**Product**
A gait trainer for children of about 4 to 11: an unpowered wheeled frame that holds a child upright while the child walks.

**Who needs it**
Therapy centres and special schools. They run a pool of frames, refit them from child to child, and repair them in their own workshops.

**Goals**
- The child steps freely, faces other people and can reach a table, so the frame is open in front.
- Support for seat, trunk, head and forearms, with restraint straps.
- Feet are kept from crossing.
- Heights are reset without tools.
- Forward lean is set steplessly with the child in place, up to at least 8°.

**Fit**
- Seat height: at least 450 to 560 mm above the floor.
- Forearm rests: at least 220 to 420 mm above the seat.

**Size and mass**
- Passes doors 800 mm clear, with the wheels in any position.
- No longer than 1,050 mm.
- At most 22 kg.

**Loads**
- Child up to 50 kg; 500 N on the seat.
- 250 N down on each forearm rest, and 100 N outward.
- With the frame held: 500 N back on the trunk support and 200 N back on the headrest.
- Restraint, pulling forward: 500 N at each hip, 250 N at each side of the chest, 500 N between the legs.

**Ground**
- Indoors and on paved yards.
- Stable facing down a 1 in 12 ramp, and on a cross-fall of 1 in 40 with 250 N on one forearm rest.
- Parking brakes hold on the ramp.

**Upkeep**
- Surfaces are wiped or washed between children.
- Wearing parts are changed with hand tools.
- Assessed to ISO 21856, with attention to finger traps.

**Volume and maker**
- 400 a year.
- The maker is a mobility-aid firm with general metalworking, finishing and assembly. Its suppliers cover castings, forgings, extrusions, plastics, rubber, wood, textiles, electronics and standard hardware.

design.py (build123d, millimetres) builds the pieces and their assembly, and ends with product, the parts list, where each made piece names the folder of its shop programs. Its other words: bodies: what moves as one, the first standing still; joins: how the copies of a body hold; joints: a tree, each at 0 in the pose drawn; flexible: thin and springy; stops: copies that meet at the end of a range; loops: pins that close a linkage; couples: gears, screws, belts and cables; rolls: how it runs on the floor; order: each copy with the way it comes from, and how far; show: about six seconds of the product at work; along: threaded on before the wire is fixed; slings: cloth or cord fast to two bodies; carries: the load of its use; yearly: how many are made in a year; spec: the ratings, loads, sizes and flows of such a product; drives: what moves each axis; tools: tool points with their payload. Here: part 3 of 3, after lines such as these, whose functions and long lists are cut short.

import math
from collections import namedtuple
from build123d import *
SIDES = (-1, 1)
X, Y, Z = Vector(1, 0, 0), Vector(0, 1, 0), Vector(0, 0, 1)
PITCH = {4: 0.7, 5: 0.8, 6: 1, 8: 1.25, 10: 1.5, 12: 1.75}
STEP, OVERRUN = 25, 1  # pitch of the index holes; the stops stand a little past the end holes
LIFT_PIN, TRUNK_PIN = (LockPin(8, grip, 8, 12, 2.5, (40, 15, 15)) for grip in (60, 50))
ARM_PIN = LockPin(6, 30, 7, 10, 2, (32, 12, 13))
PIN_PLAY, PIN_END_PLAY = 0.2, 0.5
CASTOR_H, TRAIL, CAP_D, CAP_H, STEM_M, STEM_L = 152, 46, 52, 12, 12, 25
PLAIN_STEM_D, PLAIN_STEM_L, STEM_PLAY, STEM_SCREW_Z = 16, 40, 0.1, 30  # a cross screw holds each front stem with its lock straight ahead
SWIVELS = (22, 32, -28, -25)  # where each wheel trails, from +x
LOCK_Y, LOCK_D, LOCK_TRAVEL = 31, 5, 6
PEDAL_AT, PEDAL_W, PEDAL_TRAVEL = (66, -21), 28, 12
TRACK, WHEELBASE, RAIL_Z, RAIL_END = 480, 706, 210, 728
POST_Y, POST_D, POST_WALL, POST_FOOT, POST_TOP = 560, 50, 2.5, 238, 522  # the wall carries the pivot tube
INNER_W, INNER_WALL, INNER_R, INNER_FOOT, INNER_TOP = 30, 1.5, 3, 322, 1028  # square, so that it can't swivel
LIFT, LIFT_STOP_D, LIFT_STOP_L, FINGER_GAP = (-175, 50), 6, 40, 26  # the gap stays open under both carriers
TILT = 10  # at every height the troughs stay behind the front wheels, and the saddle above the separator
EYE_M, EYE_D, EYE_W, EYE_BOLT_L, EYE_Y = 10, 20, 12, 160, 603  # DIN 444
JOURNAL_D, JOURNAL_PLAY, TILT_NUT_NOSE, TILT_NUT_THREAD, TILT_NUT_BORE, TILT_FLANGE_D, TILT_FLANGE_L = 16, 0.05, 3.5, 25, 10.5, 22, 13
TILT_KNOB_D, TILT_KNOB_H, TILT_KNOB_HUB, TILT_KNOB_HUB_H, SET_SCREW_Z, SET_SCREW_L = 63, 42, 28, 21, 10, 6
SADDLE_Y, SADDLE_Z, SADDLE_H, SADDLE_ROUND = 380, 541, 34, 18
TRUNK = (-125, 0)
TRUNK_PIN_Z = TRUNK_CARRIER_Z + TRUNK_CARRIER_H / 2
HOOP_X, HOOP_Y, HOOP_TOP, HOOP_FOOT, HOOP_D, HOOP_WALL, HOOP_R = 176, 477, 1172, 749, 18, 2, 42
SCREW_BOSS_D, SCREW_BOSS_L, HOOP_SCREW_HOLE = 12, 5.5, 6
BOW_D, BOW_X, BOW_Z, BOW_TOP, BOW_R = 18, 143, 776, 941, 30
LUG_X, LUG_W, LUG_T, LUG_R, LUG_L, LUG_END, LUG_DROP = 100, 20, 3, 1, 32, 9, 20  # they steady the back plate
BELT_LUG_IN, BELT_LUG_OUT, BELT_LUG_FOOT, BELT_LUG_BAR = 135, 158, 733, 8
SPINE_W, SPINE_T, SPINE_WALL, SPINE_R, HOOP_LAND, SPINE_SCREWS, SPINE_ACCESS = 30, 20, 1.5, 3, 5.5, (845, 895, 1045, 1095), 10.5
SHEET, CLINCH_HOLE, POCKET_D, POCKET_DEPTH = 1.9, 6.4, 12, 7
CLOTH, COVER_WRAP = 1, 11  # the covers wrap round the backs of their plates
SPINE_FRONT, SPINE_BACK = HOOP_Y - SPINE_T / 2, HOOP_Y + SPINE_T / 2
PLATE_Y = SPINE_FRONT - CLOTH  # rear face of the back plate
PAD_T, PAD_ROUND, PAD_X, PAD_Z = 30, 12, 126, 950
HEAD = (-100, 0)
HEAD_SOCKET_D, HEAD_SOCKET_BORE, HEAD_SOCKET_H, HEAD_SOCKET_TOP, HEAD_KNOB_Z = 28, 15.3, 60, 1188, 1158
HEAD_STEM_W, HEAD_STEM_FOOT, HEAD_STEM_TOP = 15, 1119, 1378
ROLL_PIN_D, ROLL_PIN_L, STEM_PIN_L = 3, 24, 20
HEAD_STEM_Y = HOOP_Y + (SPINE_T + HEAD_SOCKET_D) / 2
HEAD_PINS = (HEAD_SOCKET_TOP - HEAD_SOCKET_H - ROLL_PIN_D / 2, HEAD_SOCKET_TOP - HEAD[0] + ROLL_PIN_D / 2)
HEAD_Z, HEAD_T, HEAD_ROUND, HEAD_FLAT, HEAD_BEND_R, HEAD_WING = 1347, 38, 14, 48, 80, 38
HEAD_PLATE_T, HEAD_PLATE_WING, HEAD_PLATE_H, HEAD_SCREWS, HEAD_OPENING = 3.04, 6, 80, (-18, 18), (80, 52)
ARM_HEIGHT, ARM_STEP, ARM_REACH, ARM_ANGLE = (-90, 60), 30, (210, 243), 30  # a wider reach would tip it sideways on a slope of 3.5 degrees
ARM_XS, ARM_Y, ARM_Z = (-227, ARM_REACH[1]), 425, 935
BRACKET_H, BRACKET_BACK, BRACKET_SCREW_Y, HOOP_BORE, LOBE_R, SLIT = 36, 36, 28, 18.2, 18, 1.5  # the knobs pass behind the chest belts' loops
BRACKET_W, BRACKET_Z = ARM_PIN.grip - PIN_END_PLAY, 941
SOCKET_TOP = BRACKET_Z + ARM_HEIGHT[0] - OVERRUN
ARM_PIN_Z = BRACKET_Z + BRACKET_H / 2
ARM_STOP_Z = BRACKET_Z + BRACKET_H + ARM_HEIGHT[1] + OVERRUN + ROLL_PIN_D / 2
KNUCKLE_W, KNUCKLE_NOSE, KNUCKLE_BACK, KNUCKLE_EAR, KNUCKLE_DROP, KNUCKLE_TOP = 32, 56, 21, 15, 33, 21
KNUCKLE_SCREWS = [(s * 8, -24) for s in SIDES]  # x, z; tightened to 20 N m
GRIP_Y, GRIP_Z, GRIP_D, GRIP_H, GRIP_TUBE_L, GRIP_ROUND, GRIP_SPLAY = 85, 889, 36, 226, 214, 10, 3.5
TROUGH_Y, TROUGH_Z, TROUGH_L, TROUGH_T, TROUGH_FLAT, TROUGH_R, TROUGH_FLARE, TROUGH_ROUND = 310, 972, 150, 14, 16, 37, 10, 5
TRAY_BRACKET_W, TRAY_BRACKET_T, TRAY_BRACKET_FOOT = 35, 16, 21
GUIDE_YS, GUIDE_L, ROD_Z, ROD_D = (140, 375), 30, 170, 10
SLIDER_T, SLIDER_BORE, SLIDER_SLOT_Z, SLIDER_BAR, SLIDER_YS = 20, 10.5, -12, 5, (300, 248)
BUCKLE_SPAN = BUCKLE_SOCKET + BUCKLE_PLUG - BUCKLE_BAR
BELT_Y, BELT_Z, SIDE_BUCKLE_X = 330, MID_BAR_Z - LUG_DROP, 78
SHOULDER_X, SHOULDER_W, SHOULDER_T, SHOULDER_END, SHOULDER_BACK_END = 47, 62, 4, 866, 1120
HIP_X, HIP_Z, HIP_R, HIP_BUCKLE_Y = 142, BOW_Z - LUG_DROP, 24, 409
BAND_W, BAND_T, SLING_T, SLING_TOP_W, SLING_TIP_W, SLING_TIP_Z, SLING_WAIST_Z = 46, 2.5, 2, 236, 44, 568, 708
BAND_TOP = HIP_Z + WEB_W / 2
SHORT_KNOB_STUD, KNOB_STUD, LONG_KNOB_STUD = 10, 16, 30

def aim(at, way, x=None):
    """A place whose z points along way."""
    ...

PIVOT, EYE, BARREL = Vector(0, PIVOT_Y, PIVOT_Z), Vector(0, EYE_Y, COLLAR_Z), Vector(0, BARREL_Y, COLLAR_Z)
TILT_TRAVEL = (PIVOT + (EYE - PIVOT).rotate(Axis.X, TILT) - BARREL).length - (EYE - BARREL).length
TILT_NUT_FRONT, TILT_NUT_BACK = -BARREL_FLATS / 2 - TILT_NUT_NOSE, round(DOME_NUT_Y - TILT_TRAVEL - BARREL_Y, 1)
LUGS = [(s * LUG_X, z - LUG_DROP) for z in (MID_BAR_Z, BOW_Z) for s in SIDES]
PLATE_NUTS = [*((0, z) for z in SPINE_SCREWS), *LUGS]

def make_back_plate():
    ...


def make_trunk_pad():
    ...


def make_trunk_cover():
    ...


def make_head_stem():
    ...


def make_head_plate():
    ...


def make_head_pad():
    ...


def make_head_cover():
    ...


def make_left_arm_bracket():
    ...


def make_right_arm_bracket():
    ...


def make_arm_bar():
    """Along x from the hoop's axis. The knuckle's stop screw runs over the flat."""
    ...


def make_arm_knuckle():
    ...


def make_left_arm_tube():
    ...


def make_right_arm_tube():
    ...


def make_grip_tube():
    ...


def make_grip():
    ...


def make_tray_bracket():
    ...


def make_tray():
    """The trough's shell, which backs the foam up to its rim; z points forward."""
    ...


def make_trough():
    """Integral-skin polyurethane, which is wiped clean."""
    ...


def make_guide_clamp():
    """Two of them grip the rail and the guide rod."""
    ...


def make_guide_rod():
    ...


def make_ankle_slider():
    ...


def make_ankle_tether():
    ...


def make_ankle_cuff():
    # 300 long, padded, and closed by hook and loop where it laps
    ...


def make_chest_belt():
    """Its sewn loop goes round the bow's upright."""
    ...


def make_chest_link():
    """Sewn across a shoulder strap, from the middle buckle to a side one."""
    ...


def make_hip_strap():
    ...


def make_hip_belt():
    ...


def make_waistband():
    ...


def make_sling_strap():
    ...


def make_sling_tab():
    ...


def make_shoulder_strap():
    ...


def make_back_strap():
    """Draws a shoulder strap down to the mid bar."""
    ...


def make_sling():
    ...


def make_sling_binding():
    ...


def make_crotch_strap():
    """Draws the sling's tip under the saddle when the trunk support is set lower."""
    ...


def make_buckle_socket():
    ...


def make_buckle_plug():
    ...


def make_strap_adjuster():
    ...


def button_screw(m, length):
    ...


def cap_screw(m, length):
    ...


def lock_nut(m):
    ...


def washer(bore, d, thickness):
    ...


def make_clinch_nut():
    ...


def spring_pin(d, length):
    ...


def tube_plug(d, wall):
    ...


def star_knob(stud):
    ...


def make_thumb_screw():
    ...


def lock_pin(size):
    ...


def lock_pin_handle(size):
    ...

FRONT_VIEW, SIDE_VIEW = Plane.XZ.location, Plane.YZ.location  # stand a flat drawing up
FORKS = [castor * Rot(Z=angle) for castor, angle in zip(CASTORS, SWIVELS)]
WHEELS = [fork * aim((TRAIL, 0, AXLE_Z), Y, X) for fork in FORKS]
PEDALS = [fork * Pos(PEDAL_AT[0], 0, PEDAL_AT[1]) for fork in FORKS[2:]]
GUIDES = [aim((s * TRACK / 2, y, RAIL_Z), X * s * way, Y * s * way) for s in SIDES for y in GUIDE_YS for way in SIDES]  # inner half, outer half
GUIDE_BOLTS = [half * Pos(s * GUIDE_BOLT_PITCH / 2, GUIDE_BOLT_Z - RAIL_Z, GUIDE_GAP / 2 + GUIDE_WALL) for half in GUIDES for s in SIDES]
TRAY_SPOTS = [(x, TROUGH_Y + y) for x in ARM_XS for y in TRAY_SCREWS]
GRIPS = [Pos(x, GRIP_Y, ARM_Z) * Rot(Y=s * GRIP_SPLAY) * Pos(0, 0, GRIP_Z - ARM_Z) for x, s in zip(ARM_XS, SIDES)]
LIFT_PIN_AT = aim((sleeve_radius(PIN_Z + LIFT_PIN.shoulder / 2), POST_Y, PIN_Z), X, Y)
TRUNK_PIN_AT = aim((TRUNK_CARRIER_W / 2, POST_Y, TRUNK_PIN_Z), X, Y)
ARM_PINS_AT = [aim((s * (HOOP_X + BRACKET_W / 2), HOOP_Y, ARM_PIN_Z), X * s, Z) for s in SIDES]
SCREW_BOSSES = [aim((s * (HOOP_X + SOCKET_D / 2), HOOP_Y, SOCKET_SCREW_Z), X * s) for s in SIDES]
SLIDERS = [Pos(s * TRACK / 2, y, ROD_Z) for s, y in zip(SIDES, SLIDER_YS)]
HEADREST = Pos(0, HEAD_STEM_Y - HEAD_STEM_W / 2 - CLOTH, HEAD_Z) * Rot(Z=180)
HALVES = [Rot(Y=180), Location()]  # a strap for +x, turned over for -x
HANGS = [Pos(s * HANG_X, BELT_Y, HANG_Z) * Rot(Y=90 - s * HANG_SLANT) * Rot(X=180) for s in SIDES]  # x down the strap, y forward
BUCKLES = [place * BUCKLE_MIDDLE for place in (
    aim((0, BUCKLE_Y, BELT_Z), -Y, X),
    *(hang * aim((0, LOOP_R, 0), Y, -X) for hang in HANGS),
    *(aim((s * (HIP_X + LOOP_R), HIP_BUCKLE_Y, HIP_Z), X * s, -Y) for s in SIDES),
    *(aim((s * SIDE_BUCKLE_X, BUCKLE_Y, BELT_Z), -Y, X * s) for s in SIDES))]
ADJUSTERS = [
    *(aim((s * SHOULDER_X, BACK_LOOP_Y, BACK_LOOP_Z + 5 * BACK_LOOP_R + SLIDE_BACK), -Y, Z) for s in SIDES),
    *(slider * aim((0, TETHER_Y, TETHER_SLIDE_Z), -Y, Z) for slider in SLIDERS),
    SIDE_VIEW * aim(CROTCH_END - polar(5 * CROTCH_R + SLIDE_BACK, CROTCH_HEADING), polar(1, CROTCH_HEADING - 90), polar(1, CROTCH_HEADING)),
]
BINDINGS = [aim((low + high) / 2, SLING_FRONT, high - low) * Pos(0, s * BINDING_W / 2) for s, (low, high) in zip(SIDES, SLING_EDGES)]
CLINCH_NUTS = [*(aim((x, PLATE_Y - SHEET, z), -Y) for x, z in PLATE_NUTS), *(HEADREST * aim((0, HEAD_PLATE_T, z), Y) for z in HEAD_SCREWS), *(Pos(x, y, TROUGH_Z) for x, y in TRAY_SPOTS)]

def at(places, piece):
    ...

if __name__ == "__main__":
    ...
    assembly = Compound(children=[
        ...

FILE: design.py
        aim((0, HOOP_Y - HOOP_D / 2, HOOP_TOP), -Y) * button_screw(5, 25),  # Hoop screw-1
        *at([aim((s * HOOP_X, HOOP_Y, HOOP_FOOT), -Z) for s in SIDES], tube_plug(HOOP_D, HOOP_WALL)),  # Hoop plug
        *at([boss * Pos(0, 0, SCREW_BOSS_L) for boss in SCREW_BOSSES], make_thumb_screw()),  # Thumb screw
        Pos(0, PLATE_Y, PAD_Z) * FRONT_VIEW * make_back_plate(),  # Back plate-1
        Pos(0, PLATE_Y - SHEET, PAD_Z) * FRONT_VIEW * make_trunk_pad(),  # Trunk pad-1
        Pos(0, PLATE_Y - SHEET, PAD_Z) * FRONT_VIEW * make_trunk_cover(),  # Trunk cover-1
        *at([*(aim((0, SPINE_FRONT + SPINE_WALL, z), Y) for z in SPINE_SCREWS), *(aim((x, SPINE_FRONT + LUG_T, z), Y) for x, z in LUGS)], button_screw(5, 8)),  # Plate screw
        *at(CLINCH_NUTS, make_clinch_nut()),  # Clinch nut
        aim((0, POST_Y + INNER_W / 2 + KNOB_STUD, TRUNK_PIN_Z), Y) * star_knob(KNOB_STUD),  # Star knob-1
        aim((0, HEAD_STEM_Y + HEAD_STEM_W / 2 + SHORT_KNOB_STUD, HEAD_KNOB_Z), Y) * star_knob(SHORT_KNOB_STUD),  # Head knob-1

        Pos(0, HEAD_STEM_Y, HEAD_STEM_FOOT) * make_head_stem(),  # Head stem-1
        *at([aim((0, HEAD_STEM_Y, z), X) for z in HEAD_PINS], spring_pin(ROLL_PIN_D, STEM_PIN_L)),  # Stem pin
        *at([aim((s * HOOP_X, HOOP_Y, ARM_STOP_Z), Y) for s in SIDES], spring_pin(ROLL_PIN_D, ROLL_PIN_L)),  # Roll pin
        HEADREST * make_head_plate(),  # Head plate-1
        HEADREST * make_head_pad(),  # Head pad-1
        HEADREST * make_head_cover(),  # Head cover-1
        *at([*(aim((x, PLATE_Y, z), Y) for x, z in PLATE_NUTS), aim((0, HOOP_Y + HOOP_D / 2, HOOP_TOP), Y)], washer(5.3, 10, CLOTH)),  # Spacer washer
        *at([HEADREST * aim((0, 0, z), -Y) for z in HEAD_SCREWS], washer(5.3, 15, CLOTH)),  # Head washer
        *at([aim((0, HEAD_STEM_Y + HEAD_STEM_W / 2, HEAD_Z + z), Y) for z in HEAD_SCREWS], button_screw(5, 25)),  # Head screw

        Pos(-HOOP_X, HOOP_Y, ARM_Z) * make_right_arm_bracket(),  # Right arm bracket-1
        Pos(HOOP_X, HOOP_Y, ARM_Z) * make_left_arm_bracket(),  # Left arm bracket-1
        *at([aim((s * (HOOP_X - BRACKET_W / 2), HOOP_Y + BRACKET_SCREW_Y, ARM_PIN_Z), X * -s) for s in SIDES], star_knob(LONG_KNOB_STUD)),  # Bracket knob
        *at(ARM_PINS_AT, lock_pin(ARM_PIN)),  # Arm pin
        *at(ARM_PINS_AT, lock_pin_handle(ARM_PIN)),  # Arm pin handle
        *at([Pos(s * HOOP_X, ARM_Y, ARM_Z) * half for s, half in zip(SIDES, HALVES)], make_arm_bar()),  # Arm bar
        *at([Pos(x, ARM_Y, ARM_Z) for x in ARM_XS], make_arm_knuckle()),  # Arm knuckle
        *at([aim((x, ARM_Y + KNUCKLE_BACK, ARM_Z), Y) for x in ARM_XS], button_screw(6, 10)),  # Stop screw
        *at([aim((x + u, ARM_Y + KNUCKLE_EAR, ARM_Z + z), Y) for x in ARM_XS for u, z in KNUCKLE_SCREWS], cap_screw(8, 30)),  # Knuckle screw
        Pos(ARM_XS[0], GRIP_Y, ARM_Z) * make_right_arm_tube(),  # Right arm tube-1
        Pos(ARM_XS[1], GRIP_Y, ARM_Z) * make_left_arm_tube(),  # Left arm tube-1
        *at(GRIPS, make_grip_tube()),  # Grip tube
        *at(GRIPS, make_grip()),  # Grip
        *at([Pos(x, y, ARM_Z) * FRONT_VIEW for x, y in TRAY_SPOTS], make_tray_bracket()),  # Tray bracket
        *at([aim((x, y, ARM_Z - TRAY_BRACKET_FOOT), -Z) for x, y in TRAY_SPOTS], button_screw(5, 60)),  # Tray screw
        *at([Pos(x, TROUGH_Y, TROUGH_Z) * FRONT_VIEW for x in ARM_XS], make_tray()),  # Tray
        *at([Pos(x, TROUGH_Y, TROUGH_Z) for x in ARM_XS], make_trough()),  # Trough

        *at(GUIDES, make_guide_clamp()),  # Guide clamp
        *at([place for k, place in enumerate(GUIDE_BOLTS) if k % 4 < 2], button_screw(5, 16)),  # Guide bolt
        *at([place for k, place in enumerate(GUIDE_BOLTS) if k % 4 >= 2], lock_nut(5)),  # Guide nut
        *at([aim((s * TRACK / 2, sum(GUIDE_YS) / 2, ROD_Z), Y) for s in SIDES], make_guide_rod()),  # Guide rod
        *at([slider * Pos(0, SLIDER_T / 2) * FRONT_VIEW for slider in SLIDERS], make_ankle_slider()),  # Ankle slider
        *at([slider * SIDE_VIEW for slider in SLIDERS], make_ankle_tether()),  # Ankle tether
        *at([slider * SIDE_VIEW for slider in SLIDERS], make_ankle_cuff()),  # Ankle cuff

        *at([Pos(s * SHOULDER_X, 0, 0) * SIDE_VIEW for s in SIDES], make_shoulder_strap()),  # Shoulder strap
        *at([Pos(s * SHOULDER_X, 0, 0) * SIDE_VIEW for s in SIDES], make_back_strap()),  # Back strap
        *at([Pos(0, 0, BELT_Z) * half for half in HALVES], make_chest_belt()),  # Chest belt
        *at([Pos(0, 0, BELT_Z) * half for half in HALVES], make_chest_link()),  # Chest link
        *at(ADJUSTERS, make_strap_adjuster()),  # Strap adjuster
        *at([hang * Pos(-BUCKLE_SPAN / 2, 0, 0) for hang in HANGS], make_sling_strap()),  # Sling strap
        *at([hang * HALVES[0] * Pos(-BUCKLE_SPAN / 2, 0, 0) for hang in HANGS], make_sling_tab()),  # Sling tab
        Pos(0, 0, HIP_Z) * make_hip_belt(),  # Hip belt-1
        Pos(0, 0, BAND_TOP - BAND_W / 2) * make_waistband(),  # Waistband-1
        SIDE_VIEW * make_sling(),  # Sling-1
        *at(BINDINGS, make_sling_binding()),  # Sling binding
        SIDE_VIEW * make_crotch_strap(),  # Crotch strap-1
        *at([Pos(0, 0, HIP_Z) * half for half in HALVES], make_hip_strap()),  # Hip strap
        *at(BUCKLES, make_buckle_socket()),  # Buckle socket
        *at(BUCKLES, make_buckle_plug()),  # Buckle plug
    ])

# ---------------------------------------------------------------- product

STEEL, TOUGH_STEEL, ALUMINIUM, AL_SHEET, ACETAL = "mild steel S235", "structural steel S355", "aluminium 6061-T6", "aluminium 5052-H32", "acetal (POM)"
WHITE, BLACK, ANODISED, BLACK_PLASTIC = "white paint", "black paint", "black anodised", "black plastic"
MADE = [
    (TOUGH_STEEL, WHITE, ["Arch", "Side rail", "Cross member", "Strut", "Tilt cheek"]),
    (STEEL, WHITE, ["Leg insert", "Castor boss", "Clamp seat"]),
    (TOUGH_STEEL, BLACK, ["Outer post", "Eye lug", "Inner post", "Saddle hanger", "Saddle pan", "Sling lug", "Spine", "Mid bar", "Hip bow", "Belt lug", "Hoop"]),
    (STEEL, BLACK, ["Pivot tube", "Top collar", "Stop disc", "Hoop socket", "Screw boss", "Plate lug", "Bow lug", "Head socket"]),
    ("PA6-GF30", BLACK_PLASTIC, ["Guide clamp"]),
    (ALUMINIUM, ANODISED, ["Lower clamp", "Separator", "Tilt barrel", "Saddle carrier", "Trunk carrier", "Head stem", "Left arm bracket", "Right arm bracket", "Arm knuckle", "Tray bracket", "Guide rod"]),
    (ALUMINIUM, WHITE, ["Arm bar", "Left arm tube", "Right arm tube", "Grip tube"]),
    (ALUMINIUM, "polished aluminium", ["Pin sleeve"]),
    (AL_SHEET, ANODISED, ["Back plate", "Head plate", "Tray"]),
    (ACETAL, BLACK_PLASTIC, ["Top liner", "Lower liner", "Clamp pad", "Ankle slider"]),
    ("foam", "#141418 foam", ["Saddle", "Trunk pad", "Head pad", "Trough", "Grip"]),
    ("fabric", "#16161a fabric", ["Trunk cover", "Head cover", "Chest belt", "Chest link", "Back strap", "Hip strap", "Sling strap", "Sling tab", "Sling binding", "Crotch strap", "Ankle tether", "Ankle cuff", "Waistband"]),
    ("fabric", "#26252e fabric", ["Shoulder strap", "Sling", "Hip belt"]),
]
FRONT_CASTOR = "swivel castor 125 x 32 with direction lock, plain stem 16 x 40 with M6 cross hole, 80 kg"
REAR_CASTOR = "swivel castor 125 x 32 with brake, drag screw and anti-reverse, M12 x 25, 80 kg"
BUCKLE = "harness buckle for 25 mm webbing, side release, acetal"
# Threaded castor stems, thumb screws and all screws without a lock nut go in with medium thread-locker; the tilt's stop nut and dome nut with the permanent grade.
SCREWS = {"Seat screw": "ISO4762 M8x25", "Knuckle screw": "ISO4762 M8x30", "Separator screw": "ISO7380 M6x40", "Liner screw": "ISO7380 M4x12", "Carrier bolt": "ISO7380 M6x50", "Bar bolt": "ISO7380 M6x45",
          "Tube bolt": "ISO7380 M6x40", "Stop bolt": "ISO7380 M6x40", "Plate screw": "ISO7380 M5x8", "Head screw": "ISO7380 M5x25", "Hoop screw": "ISO7380 M5x25", "Stop screw": "ISO7380 M6x10",
          "Tray screw": "ISO7380 M5x60", "Guide bolt": "ISO7380 M5x16", "Stem screw": "ISO7380 M6x16", "Set screw": "ISO4026 M5x6",
          "Stop nut": "ISO7040 M10", "Dome nut": "DIN1587 M10", "Pivot nut": "ISO7040 M8", "Lock nut": "ISO7040 M6", "Guide nut": "ISO7040 M5",
          "Pivot washer": "ISO7089 M8", "Spacer washer": "ISO7089 M5", "Clinch nut": "CLINCH M5"}


def unit(name, material, finish, grams, thread=None):
    """A bought piece; thread is (d, pitch, length), along z from its origin."""
    entry = {"bought": name, "material": material, "finish": finish, "grams": grams}
    if thread:
        entry["threads"] = [{"male": True, "d": thread[0], "pitch": thread[1], "from": [0, 0, 0], "to": [0, 0, thread[2]]}]
    return entry


def tapped(m, start, end):
    return {"threads": [{"male": False, "d": m, "pitch": PITCH[m], "from": list(start), "to": list(end)}]}


def pin_pieces(use, size, pin_grams, handle_grams):
    name = f"self-locking ball pin with T handle, dia. {size.d}, grip {size.grip}, stainless"
    return {f"{use} pin": unit(name, "stainless steel 304", "blackened steel", pin_grams), f"{use} pin handle": unit(name, "pa6", BLACK_PLASTIC, handle_grams)}


def pin_copies(use, n=1):
    return [f"{use} pin-{n}", f"{use} pin handle-{n}"]


def drawn(size, width):
    """How far a lock pin is drawn back to free the piece of that width which it crosses."""
    return math.ceil(size.tip + (size.grip + width) / 2 + PIN_END_PLAY)


def copies(name, *numbers):
    return [f"{name}-{n}" for n in numbers]


def ones(*names):
    return [f"{name}-1" for name in names]


def put(names, way=None, travel=None):
    step = {"put": [names] if isinstance(names, str) else names}
    return step | {"from": list(way), "travel": travel} if way else step


def group(name, *steps):
    return {"group": name, "steps": list(steps)}


def threaded(*names):
    return [{"put": [name], "in_place": "threaded"} for name in names]


def drawn_over(name):
    return [{"put": [name], "in_place": "opened"}]


def joint(name, kind, on, moves, point, axis, span=None, **more):
    return {"name": name, "type": kind, "on": on, "moves": moves, "at": list(point), "axis": list(axis)} | ({"range": span} if span else {}) | more


def pin_joint(name, on, place, size):
    return joint(name, "slide", on, name, place.position, place.z_axis.direction, [0, size.grip + size.tip], comes_out=True)


def overrun(span):
    return [span[0] - OVERRUN, span[1] + OVERRUN]


def stops(name, *ends):
    return [{"joint": name, "at": end, "between": [a, b]} for end, a, b in ends]


def both(name, value):
    return {f"{hand} {name}": value for _, _, hand in PAIR}


PAIR = [(1, -1, "right"), (2, 1, "left")]  # copy, side, the child's hand
CORNERS = [(f"{end.lower()} {hand}", end, n) for end in ("Front", "Rear") for n, _, hand in PAIR]
ALIGN = [90 - angle for angle in SWIVELS]  # the swivel at which a wheel trails straight back
STRIDE = 220

LIFT_DRAW, TRUNK_DRAW, ARM_DRAW = drawn(LIFT_PIN, INNER_W), drawn(TRUNK_PIN, INNER_W), drawn(ARM_PIN, HOOP_D)
KNOB_TURN = math.floor(360 * TILT_TRAVEL / PITCH[EYE_M])

BODIES = {
    "frame": ones("Arch"),
    "tilt barrel": ones("Tilt barrel"),
    "tilt knob": ones("Tilt nut", "Circlip", "Tilt knob", "Set screw"),
    "eye bolt": ones("Eye bolt", "Stop nut", "Dome nut"),
    "post": ones("Outer post", "Pivot tube", "Top collar", "Eye screw", "Top liner", "Lower liner", "Pin sleeve", "Clamp pad", "Lift knob") + ["Pivot washer-2", "Pivot nut-2"]
    + copies("Eye lug", 1, 2) + copies("Pivot bush", 1, 2) + copies("Liner screw", 1, 2, 3),
    "lift pin": pin_copies("Lift"),
    "saddle": ones("Inner post", "Stop disc", "Lift stop", "Trunk stop", "Stop bolt", "Post plug", "Saddle carrier", "Saddle hanger", "Saddle pan", "Saddle", "Sling lug", "Sling", "Crotch strap") + ["Strap adjuster-5"]
    + copies("Sling binding", 1, 2) + copies("Tube plug", 4, 5) + copies("Carrier bolt", 1, 2) + copies("Lock nut", 1, 2, 9),
    "trunk": ones("Trunk carrier", "Spine", "Mid bar", "Hip bow", "Head socket", "Hoop", "Hoop screw", "Star knob", "Head knob", "Back plate", "Trunk pad", "Trunk cover", "Hip belt", "Waistband") + copies("Carrier bolt", 3, 4) + copies("Lock nut", 3, 4)
    + [c for name in ("Bow plug", "Belt lug", "Hoop socket", "Screw boss", "Hoop plug", "Roll pin", "Thumb screw") for c in copies(name, 1, 2)]
    + [c for name in ("Shoulder strap", "Back strap", "Chest belt", "Chest link", "Strap adjuster", "Sling strap", "Sling tab", "Hip strap") for c in copies(name, 1, 2)]
    + [c for name, n in (("Plate lug", 2), ("Bow lug", 2), ("Plate screw", 8), ("Clinch nut", 8), ("Spacer washer", 9), ("Buckle socket", 7), ("Buckle plug", 7)) for c in copies(name, *range(1, n + 1))],
    "trunk pin": pin_copies("Trunk"),
    "headrest": ones("Head stem", "Head plate", "Head pad", "Head cover") + [c for name in ("Head washer", "Stem pin", "Head screw") for c in copies(name, 1, 2)] + copies("Clinch nut", 9, 10),
}
# The star knobs and the knuckle screws are slackened before their joints are moved
JOINTS = [
    joint("tilt", "hinge", "frame", "post", PIVOT, X, [0, TILT], holds_by=ones("Tilt nut", "Eye bolt")),
    joint("tilt barrel", "hinge", "frame", "tilt barrel", BARREL, X),
    joint("tilt knob", "hinge", "tilt barrel", "tilt knob", BARREL, Y, [0, KNOB_TURN], holds_by=ones("Tilt nut", "Eye bolt")),
    joint("eye bolt", "slide", "tilt barrel", "eye bolt", BARREL, -Y, [0, round(TILT_TRAVEL, 2)]),
    pin_joint("lift pin", "post", LIFT_PIN_AT, LIFT_PIN),
    joint("saddle height", "slide", "post", "saddle", (0, POST_Y, POST_TOP), Z, overrun(LIFT), after={"lift pin": LIFT_DRAW}, holds_by=ones("Lift pin", "Inner post")),
    pin_joint("trunk pin", "trunk", TRUNK_PIN_AT, TRUNK_PIN),
    joint("trunk height", "slide", "saddle", "trunk", (0, POST_Y, TRUNK_PIN_Z), Z, overrun(TRUNK), after={"trunk pin": TRUNK_DRAW}, holds_by=ones("Trunk pin", "Inner post")),
    joint("head height", "slide", "trunk", "headrest", (0, HEAD_STEM_Y, HEAD_KNOB_Z), Z, HEAD, holds_by=ones("Head knob", "Head stem")),
]
STOPS = [
    *stops("tilt knob", (0, "Stop nut-1", "Tilt nut-1"), (KNOB_TURN, "Dome nut-1", "Tilt nut-1")),
    *stops("saddle height", (LIFT[0] - OVERRUN, "Lift stop-1", "Top liner-1"), (LIFT[1] + OVERRUN, "Stop disc-1", "Lower liner-1")),
    *stops("trunk height", (TRUNK[0] - OVERRUN, "Trunk carrier-1", "Trunk stop-1"), (TRUNK[1] + OVERRUN, "Trunk carrier-1", "Lock nut-9")),
    *stops("head height", (HEAD[0], "Stem pin-2", "Head socket-1"), (HEAD[1], "Stem pin-1", "Head socket-1")),
]
JOINS = [
    # MIG welds of the frame, the posts, the saddle arm and the trunk frame
    *([a, b, "weld"] for a, b in [ones("Clamp seat", "Cross member"), ones("Strut", "Clamp seat"), ones("Pivot tube", "Outer post"), ones("Stop disc", "Inner post"), ones("Saddle pan", "Saddle hanger"),
                                  ones("Sling lug", "Saddle hanger"), ones("Mid bar", "Spine"), ones("Hip bow", "Spine"), ones("Hip bow", "Mid bar"), ones("Head socket", "Spine")]),
    *([a, b, "glue"] for a, b in [ones("Saddle", "Saddle pan"), ones("Trunk pad", "Back plate"), ones("Head pad", "Head plate")]),
    # the covers' hems stick to hook tape that is glued to the plates, and peel off for washing
    *([a, b, "glue"] for a, b in [ones("Trunk cover", "Back plate"), ones("Head cover", "Head plate")]),
    *([a, b, "press"] for a, b in [ones("Tube plug", "Separator"), ones("Post plug", "Inner post"), ones("Lift stop", "Inner post"), ones("Trunk stop", "Inner post"), ("Rail plug-3", "Strut-1")]),
    *([nut, "Back plate-1", "press"] for nut in copies("Clinch nut", *range(1, 9))),
    *([a, b, "sew"] for a, b in [ones("Sling", "Waistband"), ones("Hip belt", "Waistband"), ones("Crotch strap", "Sling"), ones("Chest link", "Buckle socket"), ("Chest link-2", "Buckle plug-1")]),
    *(["Crotch strap-1", bar, "tie"] for bar in ("Sling lug-1", "Strap adjuster-5")),
]
ORDER_CASTORS, ORDER_GUIDES, ORDER_ARMS = [], [], []

for (corner, end, n), fork, wheel, align in zip(CORNERS, FORKS, WHEELS, ALIGN):
    cap, body, hub, tyre = (f"{end} castor {part}-{n}" for part in ("cap", "fork", "hub", "tyre"))
    axle = wheel.z_axis.direction
    BODIES |= {f"{corner} fork": [body], f"{corner} wheel": [hub, tyre]}
    JOINTS += [joint(f"{corner} swivel", "hinge", "frame", f"{corner} fork", fork.position, Z), joint(f"{corner} wheel", "hinge", f"{corner} fork", f"{corner} wheel", wheel.position, axle)]
    if end == "Front":
        lock = f"Swivel lock pin-{n}"
        JOINTS += [joint(f"{corner} lock", "slide", "frame", f"{corner} lock", fork.position + Y * LOCK_Y, Z, [-LOCK_TRAVEL, 0], after={f"{corner} swivel": align}, holds_by=[lock, cap])]
    else:
        lock = f"Brake pedal-{n}"
        JOINTS += [joint(f"{corner} lock", "hinge", f"{corner} fork", f"{corner} lock", PEDALS[n - 1].position, axle, [0, PEDAL_TRAVEL], holds_by=[lock, body])]
        STOPS += stops(f"{corner} lock", (0, lock, body), (PEDAL_TRAVEL, lock, tyre))
    BODIES[f"{corner} lock"] = [lock]
    ORDER_CASTORS += [put([cap, body, hub, tyre, lock], -Z, 60)]

for n, s, hand in PAIR:
    two, out = (2 * n - 1, 2 * n), X * s
    bracket, tube = ones(f"{hand.title()} arm bracket", f"{hand.title()} arm tube")
    rail, slider, bar, knuckle, grip_tube, tray = (f"{name}-{n}" for name in ("Side rail", "Ankle slider", "Arm bar", "Arm knuckle", "Grip tube", "Tray"))
    pin, tether, cuff = pin_copies("Arm", n), f"Ankle tether-{n}", f"Ankle cuff-{n}"
    width, upright = [reach - s * ARM_XS[n - 1] for reach in ARM_REACH], GRIPS[n - 1].z_axis.direction
    four = range(4 * n - 3, 4 * n + 1)
    tray_nuts, halves, rod = copies("Clinch nut", *(10 + k for k in two)), copies("Guide clamp", *four), f"Guide rod-{n}"
    step = [y + way * (GUIDE_L + SLIDER_T) / 2 - SLIDER_YS[n - 1] for y, way in zip(GUIDE_YS, (1, -1))]
    BODIES |= {
        f"{hand} arm bracket": [bracket, bar, f"Bracket knob-{n}", f"Bar bolt-{n}", f"Lock nut-{n + 4}"],
        f"{hand} arm pin": pin,
        f"{hand} arm": [knuckle, tube, grip_tube, tray, f"Grip-{n}", f"Trough-{n}", f"Stop screw-{n}", f"Tube bolt-{n}", f"Lock nut-{n + 6}", f"Tube plug-{n + 1}",
                        *tray_nuts, *copies("Tray bracket", *two), *copies("Tray screw", *two), *copies("Knuckle screw", *two)],
        f"{hand} ankle": [slider, tether, cuff, f"Strap adjuster-{n + 2}"],
    }
    JOINTS += [
        joint(f"{hand} arm height", "slide", "trunk", f"{hand} arm bracket", (s * HOOP_X, HOOP_Y, SOCKET_TOP), Z, overrun(ARM_HEIGHT), after={f"{hand} arm pin": ARM_DRAW}, holds_by=[pin[0], "Hoop-1"]),
        pin_joint(f"{hand} arm pin", f"{hand} arm bracket", ARM_PINS_AT[n - 1], ARM_PIN),
        joint(f"{hand} arm", "turn-slide", f"{hand} arm bracket", f"{hand} arm", (ARM_XS[n - 1], ARM_Y, ARM_Z), out, {"slide": width, "turn": [-ARM_ANGLE, ARM_ANGLE]}, holds_by=[knuckle, bar]),
        joint(f"{hand} ankle", "slide", "frame", f"{hand} ankle", (s * TRACK / 2, SLIDER_YS[n - 1], ROD_Z), Y, step, holds_by="hand"),  # the child's foot moves it
    ]
    STOPS += [
        *stops(f"{hand} arm height", (ARM_HEIGHT[0] - OVERRUN, bracket, f"Hoop socket-{n}"), (ARM_HEIGHT[1] + OVERRUN, bracket, f"Roll pin-{n}")),
        *stops(f"{hand} arm.slide", *((reach, f"Stop screw-{n}", bar) for reach in width)),
        *stops(f"{hand} arm.turn", *((way * ARM_ANGLE, f"Stop screw-{n}", bar) for way in SIDES)),
        *stops(f"{hand} ankle", *((reach, slider, half) for reach, half in zip(step, halves[::2]))),
    ]
    JOINS += [
        *([a, b, "weld"] for a, b in [(rail, "Arch-1"), (rail, "Cross member-1"), (f"Castor boss-{n}", rail), (f"Leg insert-{n}", "Arch-1"), (f"Tilt cheek-{n}", "Arch-1"), (f"Tilt cheek-{n}", "Strut-1"),
                                      (f"Eye lug-{n}", "Top collar-1"), (f"Belt lug-{n}", "Hip bow-1"), (f"Hoop socket-{n}", f"Belt lug-{n}"), (f"Screw boss-{n}", f"Hoop socket-{n}"),
                                      (f"Plate lug-{n}", "Mid bar-1"), (f"Bow lug-{n}", "Hip bow-1"), (tube, grip_tube)]),
        *([a, b, "press"] for a, b in [(f"Rail plug-{n}", rail), (f"Pivot bush-{n}", "Pivot tube-1"), (f"Tube plug-{n + 3}", "Saddle hanger-1"), (f"Hoop plug-{n}", "Hoop-1"), (f"Bow plug-{n}", "Hip bow-1"),
                                       (f"Stem pin-{n}", "Head stem-1"), (f"Roll pin-{n}", "Hoop-1"), (f"Tube plug-{n + 1}", grip_tube), (f"Clinch nut-{n + 8}", "Head plate-1"), *((nut, tray) for nut in tray_nuts)]),
        [f"Grip-{n}", grip_tube, "glue"], [f"Trough-{n}", tray, "glue"],
        *([a, b, "sew"] for a, b in [(tether, cuff), (f"Back strap-{n}", f"Shoulder strap-{n}"), (f"Chest link-{n}", f"Shoulder strap-{n}"), (f"Chest link-{n}", f"Buckle socket-{n + 5}"),
                                     (f"Sling strap-{n}", f"Shoulder strap-{n}"), (f"Sling tab-{n}", f"Buckle socket-{n + 1}"), (f"Sling tab-{n}", "Hip belt-1"),
                                     (f"Hip strap-{n}", f"Buckle socket-{n + 3}"), (f"Sling binding-{n}", "Sling-1"), (tether, f"Strap adjuster-{n + 2}")]),
        # webbing that is wound round a bar; the belts and tethers are threaded through plugs and sliders, which keep them captive
        *([a, b, "tie"] for a, b in [(f"Back strap-{n}", "Mid bar-1"), (f"Back strap-{n}", f"Strap adjuster-{n}"), (f"Sling strap-{n}", f"Buckle plug-{n + 1}"), (f"Hip strap-{n}", f"Belt lug-{n}")]),
    ]
    ORDER_GUIDES += [
        put(halves[::2], -out, 25), group(f"{hand} guide", put(rod), put(slider, Y, 150)), put(f"@{hand} guide", out, 40), put(halves[1::2], out, 25),
        put(copies("Guide bolt", *four), -out, 25), put(copies("Guide nut", *four), out, 15), *threaded(tether, cuff), {"put": [f"Strap adjuster-{n + 2}"], "along": tether},
    ]
    ORDER_ARMS += [
        put(pin, out, 45), put(f"Bracket knob-{n}", -out, 40), put(bar, out, 40), put(f"Bar bolt-{n}", Z, 55), put(f"Lock nut-{n + 4}", -Z, 20),
        put(knuckle, out, 70), put(f"Stop screw-{n}", Y, 20), put(copies("Knuckle screw", *two), Y, 35),
        group(f"{hand} arm", put(grip_tube), put(tube, Y, 20), put(f"Tube plug-{n + 1}", -upright, 20), put(f"Grip-{n}", upright, 230), put(f"Tray bracket-{two[0]}", Y, 160), put(f"Tray bracket-{two[1]}", Y, 80)),
        put(f"@{hand} arm", -Y, 50), put(f"Tube bolt-{n}", Z, 55), put(f"Lock nut-{n + 6}", -Z, 20),
        group(f"{hand} trough", put(tray), put(tray_nuts, Z, 10), put(f"Trough-{n}", Z, 30)), put(f"@{hand} trough", Z, 20), put(copies("Tray screw", *two), -Z, 70),
    ]

ORDER = [
    put("Arch-1"), put(copies("Leg insert", 1, 2), -Z, 30), put(copies("Side rail", 1, 2), Y, 30), put("Cross member-1", Y, 110), put(copies("Castor boss", 1, 2), -Z, 35),
    put("Clamp seat-1", Z, 20), put("Strut-1", Z, 20), {"put": copies("Tilt cheek", 1, 2), "path": [[0, 6, -15], [0, 120, 0]]}, put(copies("Rail plug", 1, 2), Y, 20), put("Rail plug-3", Z, 20),
    *ORDER_CASTORS, put(copies("Stem screw", 1, 2), Y, 25), *ORDER_GUIDES,
    put("Tilt barrel-1", X, 45), put("Tilt nut-1", Y, 45), put("Circlip-1", -Y, 10), put("Tilt knob-1", Y, 50), put("Set screw-1", X, 15),
    group("eye bolt", put("Eye bolt-1"), put("Stop nut-1", Y, 160)), put("@eye bolt", -Y, 150), put("Dome nut-1", Y, 20),
    group("collar", put("Top collar-1"), put(copies("Eye lug", 1, 2), Y, 20)),
    group("inner post", put("Inner post-1"), put("Stop disc-1", -Z, 20)),
    group("top liner", put("Top liner-1"), put("Clamp pad-1", -X, 15)),
    group("post", put("Outer post-1"), put("Pivot tube-1", Y, 20), put("Pivot bush-1", -X, 15), put("Pivot bush-2", X, 15), put("Lower liner-1", Z, 190), put("Pin sleeve-1", Z, 190), put("Liner screw-3", Y, 20),
          put("@collar", Z, 60), put("@top liner", Z, 50), put("Liner screw-1", X, 20), put("Liner screw-2", -Y, 20), put("@inner post", -Z, 800), put(pin_copies("Lift"), X, 75),
          put("Lift stop-1", X, 45), put("Lift knob-1", -X, 20),
          put("Lower clamp-1", -Z, 50), put("Pivot screw-1", -X, 95), put("Pivot washer-1", X, 20), put("Pivot nut-1", X, 20)),
    put("@post", -Y, 250), put(copies("Seat screw", 1, 2), Z, 40), put("Eye screw-1", -X, 55), put("Pivot washer-2", X, 20), put("Pivot nut-2", X, 20),
    put("Separator-1", -Y, 60), put("Separator screw-1", -Z, 50), put("Tube plug-1", -Y, 20),
    group("saddle", put("Saddle hanger-1"), put("Saddle pan-1", Z, 20), put("Sling lug-1", -Z, 20), put("Saddle-1", Z, 20), put("Tube plug-5", -Y, 20), put("Saddle carrier-1", Z, 100), put("Tube plug-4", Z, 20),
          put("Carrier bolt-2", -X, 65), put("Lock nut-2", X, 20)),
    put("@saddle", Z, 320), put("Carrier bolt-1", -X, 65), put("Lock nut-1", X, 20), put("Trunk stop-1", X, 45),
    group("hoop", put("Hoop-1"), put(copies("Roll pin", 1, 2), Y, 30), put(ones("Right arm bracket", "Left arm bracket"), -Z, 250), put(copies("Hoop plug", 1, 2), -Z, 20)),
    group("trunk pad", put("Back plate-1"), put(copies("Clinch nut", *range(1, 9)), -Y, 10), put("Trunk pad-1", -Y, 20), *drawn_over("Trunk cover-1"), put(copies("Spacer washer", *range(1, 9)), Y, 10)),
    group("trunk", put("Spine-1"), put("Mid bar-1", X, 200), put("Hip bow-1", -Z, 30), put("Belt lug-1", -X, 20), put("Belt lug-2", X, 20), put("Hoop socket-1", -X, 20), put("Hoop socket-2", X, 20),
          put("Head socket-1", Y, 20), put("Screw boss-1", -X, 10), put("Screw boss-2", X, 10), put(copies("Plate lug", 1, 2) + copies("Bow lug", 1, 2), -Y, 10), put(copies("Bow plug", 1, 2), Z, 20),
          put("Trunk carrier-1", Y, 30), put(copies("Carrier bolt", 3, 4), -X, 65), put(copies("Lock nut", 3, 4), X, 20), put("@hoop", Z, 210), put("Thumb screw-1", -X, 20), put("Thumb screw-2", X, 20),
          put("Spacer washer-9", Z, 25), put("Hoop screw-1", -Y, 35), put("@trunk pad", -Y, 30), put(copies("Plate screw", *range(1, 9)), Y, 30)),
    put("@trunk", Z, 100), put("Stop bolt-1", -X, 50), put("Lock nut-9", X, 20), put("Post plug-1", Z, 20), put(pin_copies("Trunk"), X, 65), put("Star knob-1", Y, 30),
    group("head pad", put("Head plate-1"), put(copies("Clinch nut", 9, 10), -Y, 10), put("Head pad-1", -Y, 40), *drawn_over("Head cover-1"), put(copies("Head washer", 1, 2), Y, 10)),
    put("Head stem-1", Z, 80), put(copies("Stem pin", 1, 2), X, 30), put("Head knob-1", Y, 30), put("@head pad", -Y, 30), put(copies("Head screw", 1, 2), Y, 30),
    *ORDER_ARMS,
    *threaded(*(c for name in ("Back strap", "Shoulder strap", "Chest belt", "Chest link", "Hip strap", "Sling strap") for c in copies(name, 1, 2))),
    *threaded("Crotch strap-1", "Sling-1", *copies("Sling binding", 1, 2), "Waistband-1", "Hip belt-1", *copies("Sling tab", 1, 2)),
    *({"put": [f"Strap adjuster-{n}"], "along": strap} for n, strap in ((1, "Back strap-1"), (2, "Back strap-2"), (5, "Crotch strap-1"))),
    *({"put": [f"Buckle socket-{n}", f"Buckle plug-{n}"], "along": strap} for n, strap in enumerate(["Chest link-1", *(c for name in ("Sling strap", "Hip strap", "Chest belt") for c in copies(name, 1, 2))], 1)),
]

product = {
    "name": "Child's gait trainer with rear post",
    "yearly": 400,
    "pieces": {
        **{name: {"folder": name.lower().replace(" ", "_"), "material": material, "finish": finish} for material, finish, names in MADE for name in names},
        "Tilt nut": {"folder": "tilt_nut", "material": "brass C360", "finish": "brass"} | tapped(EYE_M, Z * TILT_NUT_FRONT, Z * (TILT_NUT_FRONT + TILT_NUT_THREAD)),
        **{name: {"bought": size, "finish": "blackened steel"} for name, size in SCREWS.items()},
        "Front castor cap": unit(FRONT_CASTOR, "steel", "white plastic", 135) | tapped(6, (0, -PLAIN_STEM_D / 2, STEM_SCREW_Z), (0, PLAIN_STEM_D / 2, STEM_SCREW_Z)),
        "Front castor fork": unit(FRONT_CASTOR, "PA6-GF30", "#2e2f31 plastic", 170),
        "Swivel lock pin": unit(FRONT_CASTOR, "steel", BLACK_PLASTIC, 5),
        "Front castor hub": unit(FRONT_CASTOR, "PP", BLACK_PLASTIC, 85),
        "Front castor tyre": unit(FRONT_CASTOR, "TPU", "#3a3c40 rubber", 170),
        "Rear castor cap": unit(REAR_CASTOR, "steel", "blackened steel", 95, (STEM_M, PITCH[STEM_M], STEM_L)),
        "Rear castor fork": unit(REAR_CASTOR, "PA6-GF30", "#2e2f31 plastic", 190),
        "Brake pedal": unit(REAR_CASTOR, "PA6-GF30", BLACK_PLASTIC, 30),
        "Rear castor hub": unit(REAR_CASTOR, "PP", BLACK_PLASTIC, 85),
        "Rear castor tyre": unit(REAR_CASTOR, "TPU", "#3a3c40 rubber", 170),
        "Pivot screw": unit("shoulder screw 10 x 70, M8, ISO 7379, 12.9", "alloy steel 12.9", "blackened steel", 58, (8, PITCH[8], -13)),
        "Pivot bush": unit("flanged plain bush 10 x 12 x 10, flange 18, plastic", "PA6", "dark grey plastic", 0.7),
        "Eye screw": unit("shoulder screw 10 x 30, M8, ISO 7379, 12.9", "alloy steel 12.9", "blackened steel", 33, (8, PITCH[8], -13)),
        "Eye bolt": unit("swing bolt with eye DIN 444 LB, M10 x 160, threaded to the eye, 8.8", "steel", "zinc steel", 98, (EYE_M, PITCH[EYE_M], EYE_BOLT_L)),
        "Circlip": unit("shaft circlip DIN 471 16 x 1, groove 15.2 x 1.1", "spring steel", "blackened steel", 0.76) | {"flexible": True},
        "Tilt knob": unit("star knob 63, steel bush bored through 16, tapped M5 for a set screw", "steel", BLACK_PLASTIC, 85) | tapped(5, (JOURNAL_D / 2, 0, SET_SCREW_Z), (TILT_KNOB_HUB / 2, 0, SET_SCREW_Z)),
        **pin_pieces("Lift", LIFT_PIN, 31.8, 9.3),
        **pin_pieces("Trunk", TRUNK_PIN, 27.9, 9.3),
        **pin_pieces("Arm", ARM_PIN, 10.8, 5.1),
        "Head knob": unit("star knob 32, M6x10 stud, DIN 6336", "steel", BLACK_PLASTIC, 14, (6, PITCH[6], -SHORT_KNOB_STUD)),
        "Star knob": unit("star knob 32, M6x16 stud, DIN 6336", "steel", BLACK_PLASTIC, 15, (6, PITCH[6], -KNOB_STUD)),
        **{name: unit("star knob 32, M6x30 stud, DIN 6336", "steel", BLACK_PLASTIC, 18, (6, PITCH[6], -LONG_KNOB_STUD)) for name in ("Bracket knob", "Lift knob")},
        "Thumb screw": unit("knurled thumb screw M5 x 16, low, head 20 x 4", "steel", "blackened steel", 11.6, (5, PITCH[5], -16)),
        "Roll pin": unit("coiled spring pin ISO 8750 3 x 24", "spring steel", "zinc steel", 0.8),
        "Stem pin": unit("coiled spring pin ISO 8750 3 x 20", "spring steel", "zinc steel", 0.7),
        **{name: unit("slotted spring pin ISO 8752 6 x 40", "spring steel", "zinc steel", 5.5) for name in ("Lift stop", "Trunk stop")},
        "Head washer": unit("large or penny washer ISO7093 M5, 15 x 1, zinc steel", "steel", "zinc steel", 1.2),
        "Rail plug": unit("ribbed end plug for tube dia. 25 x 1.5", "polyethylene", "white plastic", 3),
        "Tube plug": unit("ribbed end plug for tube dia. 25 x 2", "polyethylene", BLACK_PLASTIC, 3),
        "Post plug": unit("ribbed end plug for square tube 30 x 30 x 1.5", "polyethylene", BLACK_PLASTIC, 5),
        "Bow plug": unit("ribbed end plug for tube dia. 18 x 2", "polyethylene", BLACK_PLASTIC, 1.6),
        "Hoop plug": unit("ribbed end plug for tube dia. 18 x 2", "polyethylene", BLACK_PLASTIC, 1.6),
        "Buckle socket": unit(BUCKLE, "pom", BLACK_PLASTIC, 3.2),
        "Buckle plug": unit(BUCKLE, "pom", BLACK_PLASTIC, 2.8),
        "Strap adjuster": unit("three-bar slide for 25 mm webbing, acetal", "pom", BLACK_PLASTIC, 2),
    },
    "bodies": BODIES,
    "joins": JOINS,
    "joints": JOINTS,
    "stops": STOPS,
    "loops": [{"between": ["eye bolt", "post"], "at": list(EYE), "axis": list(X)}],
    "couples": [{"follows": "eye bolt", "drive": "tilt knob", "ratio": PITCH[EYE_M] / 360, "between": ones("Eye bolt", "Tilt nut")}],
    "slings": [["Sling-1", "saddle", "trunk"]],
    "rolls": {"along": [0, -1, 0], "wheels": [[f"{corner} wheel", f"{end} castor tyre-{n}"] for corner, end, n in CORNERS]},
    "order": ORDER,
    "show": [
        {"move": {"lift pin": LIFT_DRAW, "trunk pin": TRUNK_DRAW, **both("arm pin", ARM_DRAW), **{f"{corner} swivel": align for (corner, _, _), align in zip(CORNERS, ALIGN)}}, "seconds": 0.6},
        {"move": {"saddle height": -4 * STEP, "trunk height": -3 * STEP, "head height": -60, **both("arm height", -2 * ARM_STEP), "right arm.slide": 15, "left arm.slide": -20}, "seconds": 1.3},
        {"move": {"lift pin": 0, "trunk pin": 0, **both("arm pin", 0)}, "seconds": 0.4},
        {"move": {"tilt knob": KNOB_TURN, "right arm.turn": TILT, "left arm.turn": -TILT}, "seconds": 1.3},
        *({"move": {"roll": STRIDE * k, "right ankle": (45, -125)[k % 2], "left ankle": (-75, 95)[k % 2]}, "seconds": 0.9, "steady": True} for k in (1, 2, 3)),
    ],
    "drives": [],  # the child's own steps move it: no motor, cable or board
    "tools": [{"on": "Saddle-1", "at": [0, SADDLE_Y, SADDLE_Z + SADDLE_H], "payload_kg": 50}],
    "carries": [{"on": ["Saddle-1"], "newtons": 500}],
    "spec": {
        "grams": 16600,
        "loads": [
            *({"on": f"Trough-{n}", "newtons": 250, "way": [0, 0, -1]} for n, _, _ in PAIR),
            {"on": "Trunk cover-1", "newtons": 500, "way": [0, 1, 0], "at": [0, PLATE_Y - SHEET - PAD_T, PAD_Z]},
            {"on": "Head cover-1", "newtons": 200, "way": [0, 1, 0]},
            *({"on": f"Tray-{n}", "newtons": 100, "way": [s, 0, 0]} for n, s, _ in PAIR),
            # the pull of the hip belt, the chest belt and the crotch strap on the steel that they are looped round
            *({"on": f"Belt lug-{n}", "newtons": 500, "way": [0, -1, 0], "at": [s * (BELT_LUG_OUT - BELT_LUG_BAR / 2), HOOP_Y, HIP_Z]} for n, s, _ in PAIR),
            *({"on": "Hip bow-1", "newtons": 250, "way": [0, -1, 0], "at": [s * BOW_X, HOOP_Y + BOW_D / 2, BELT_Z]} for s in SIDES),
            {"on": "Sling lug-1", "newtons": 500, "way": [0, -1, 0]},
        ],
    },
}
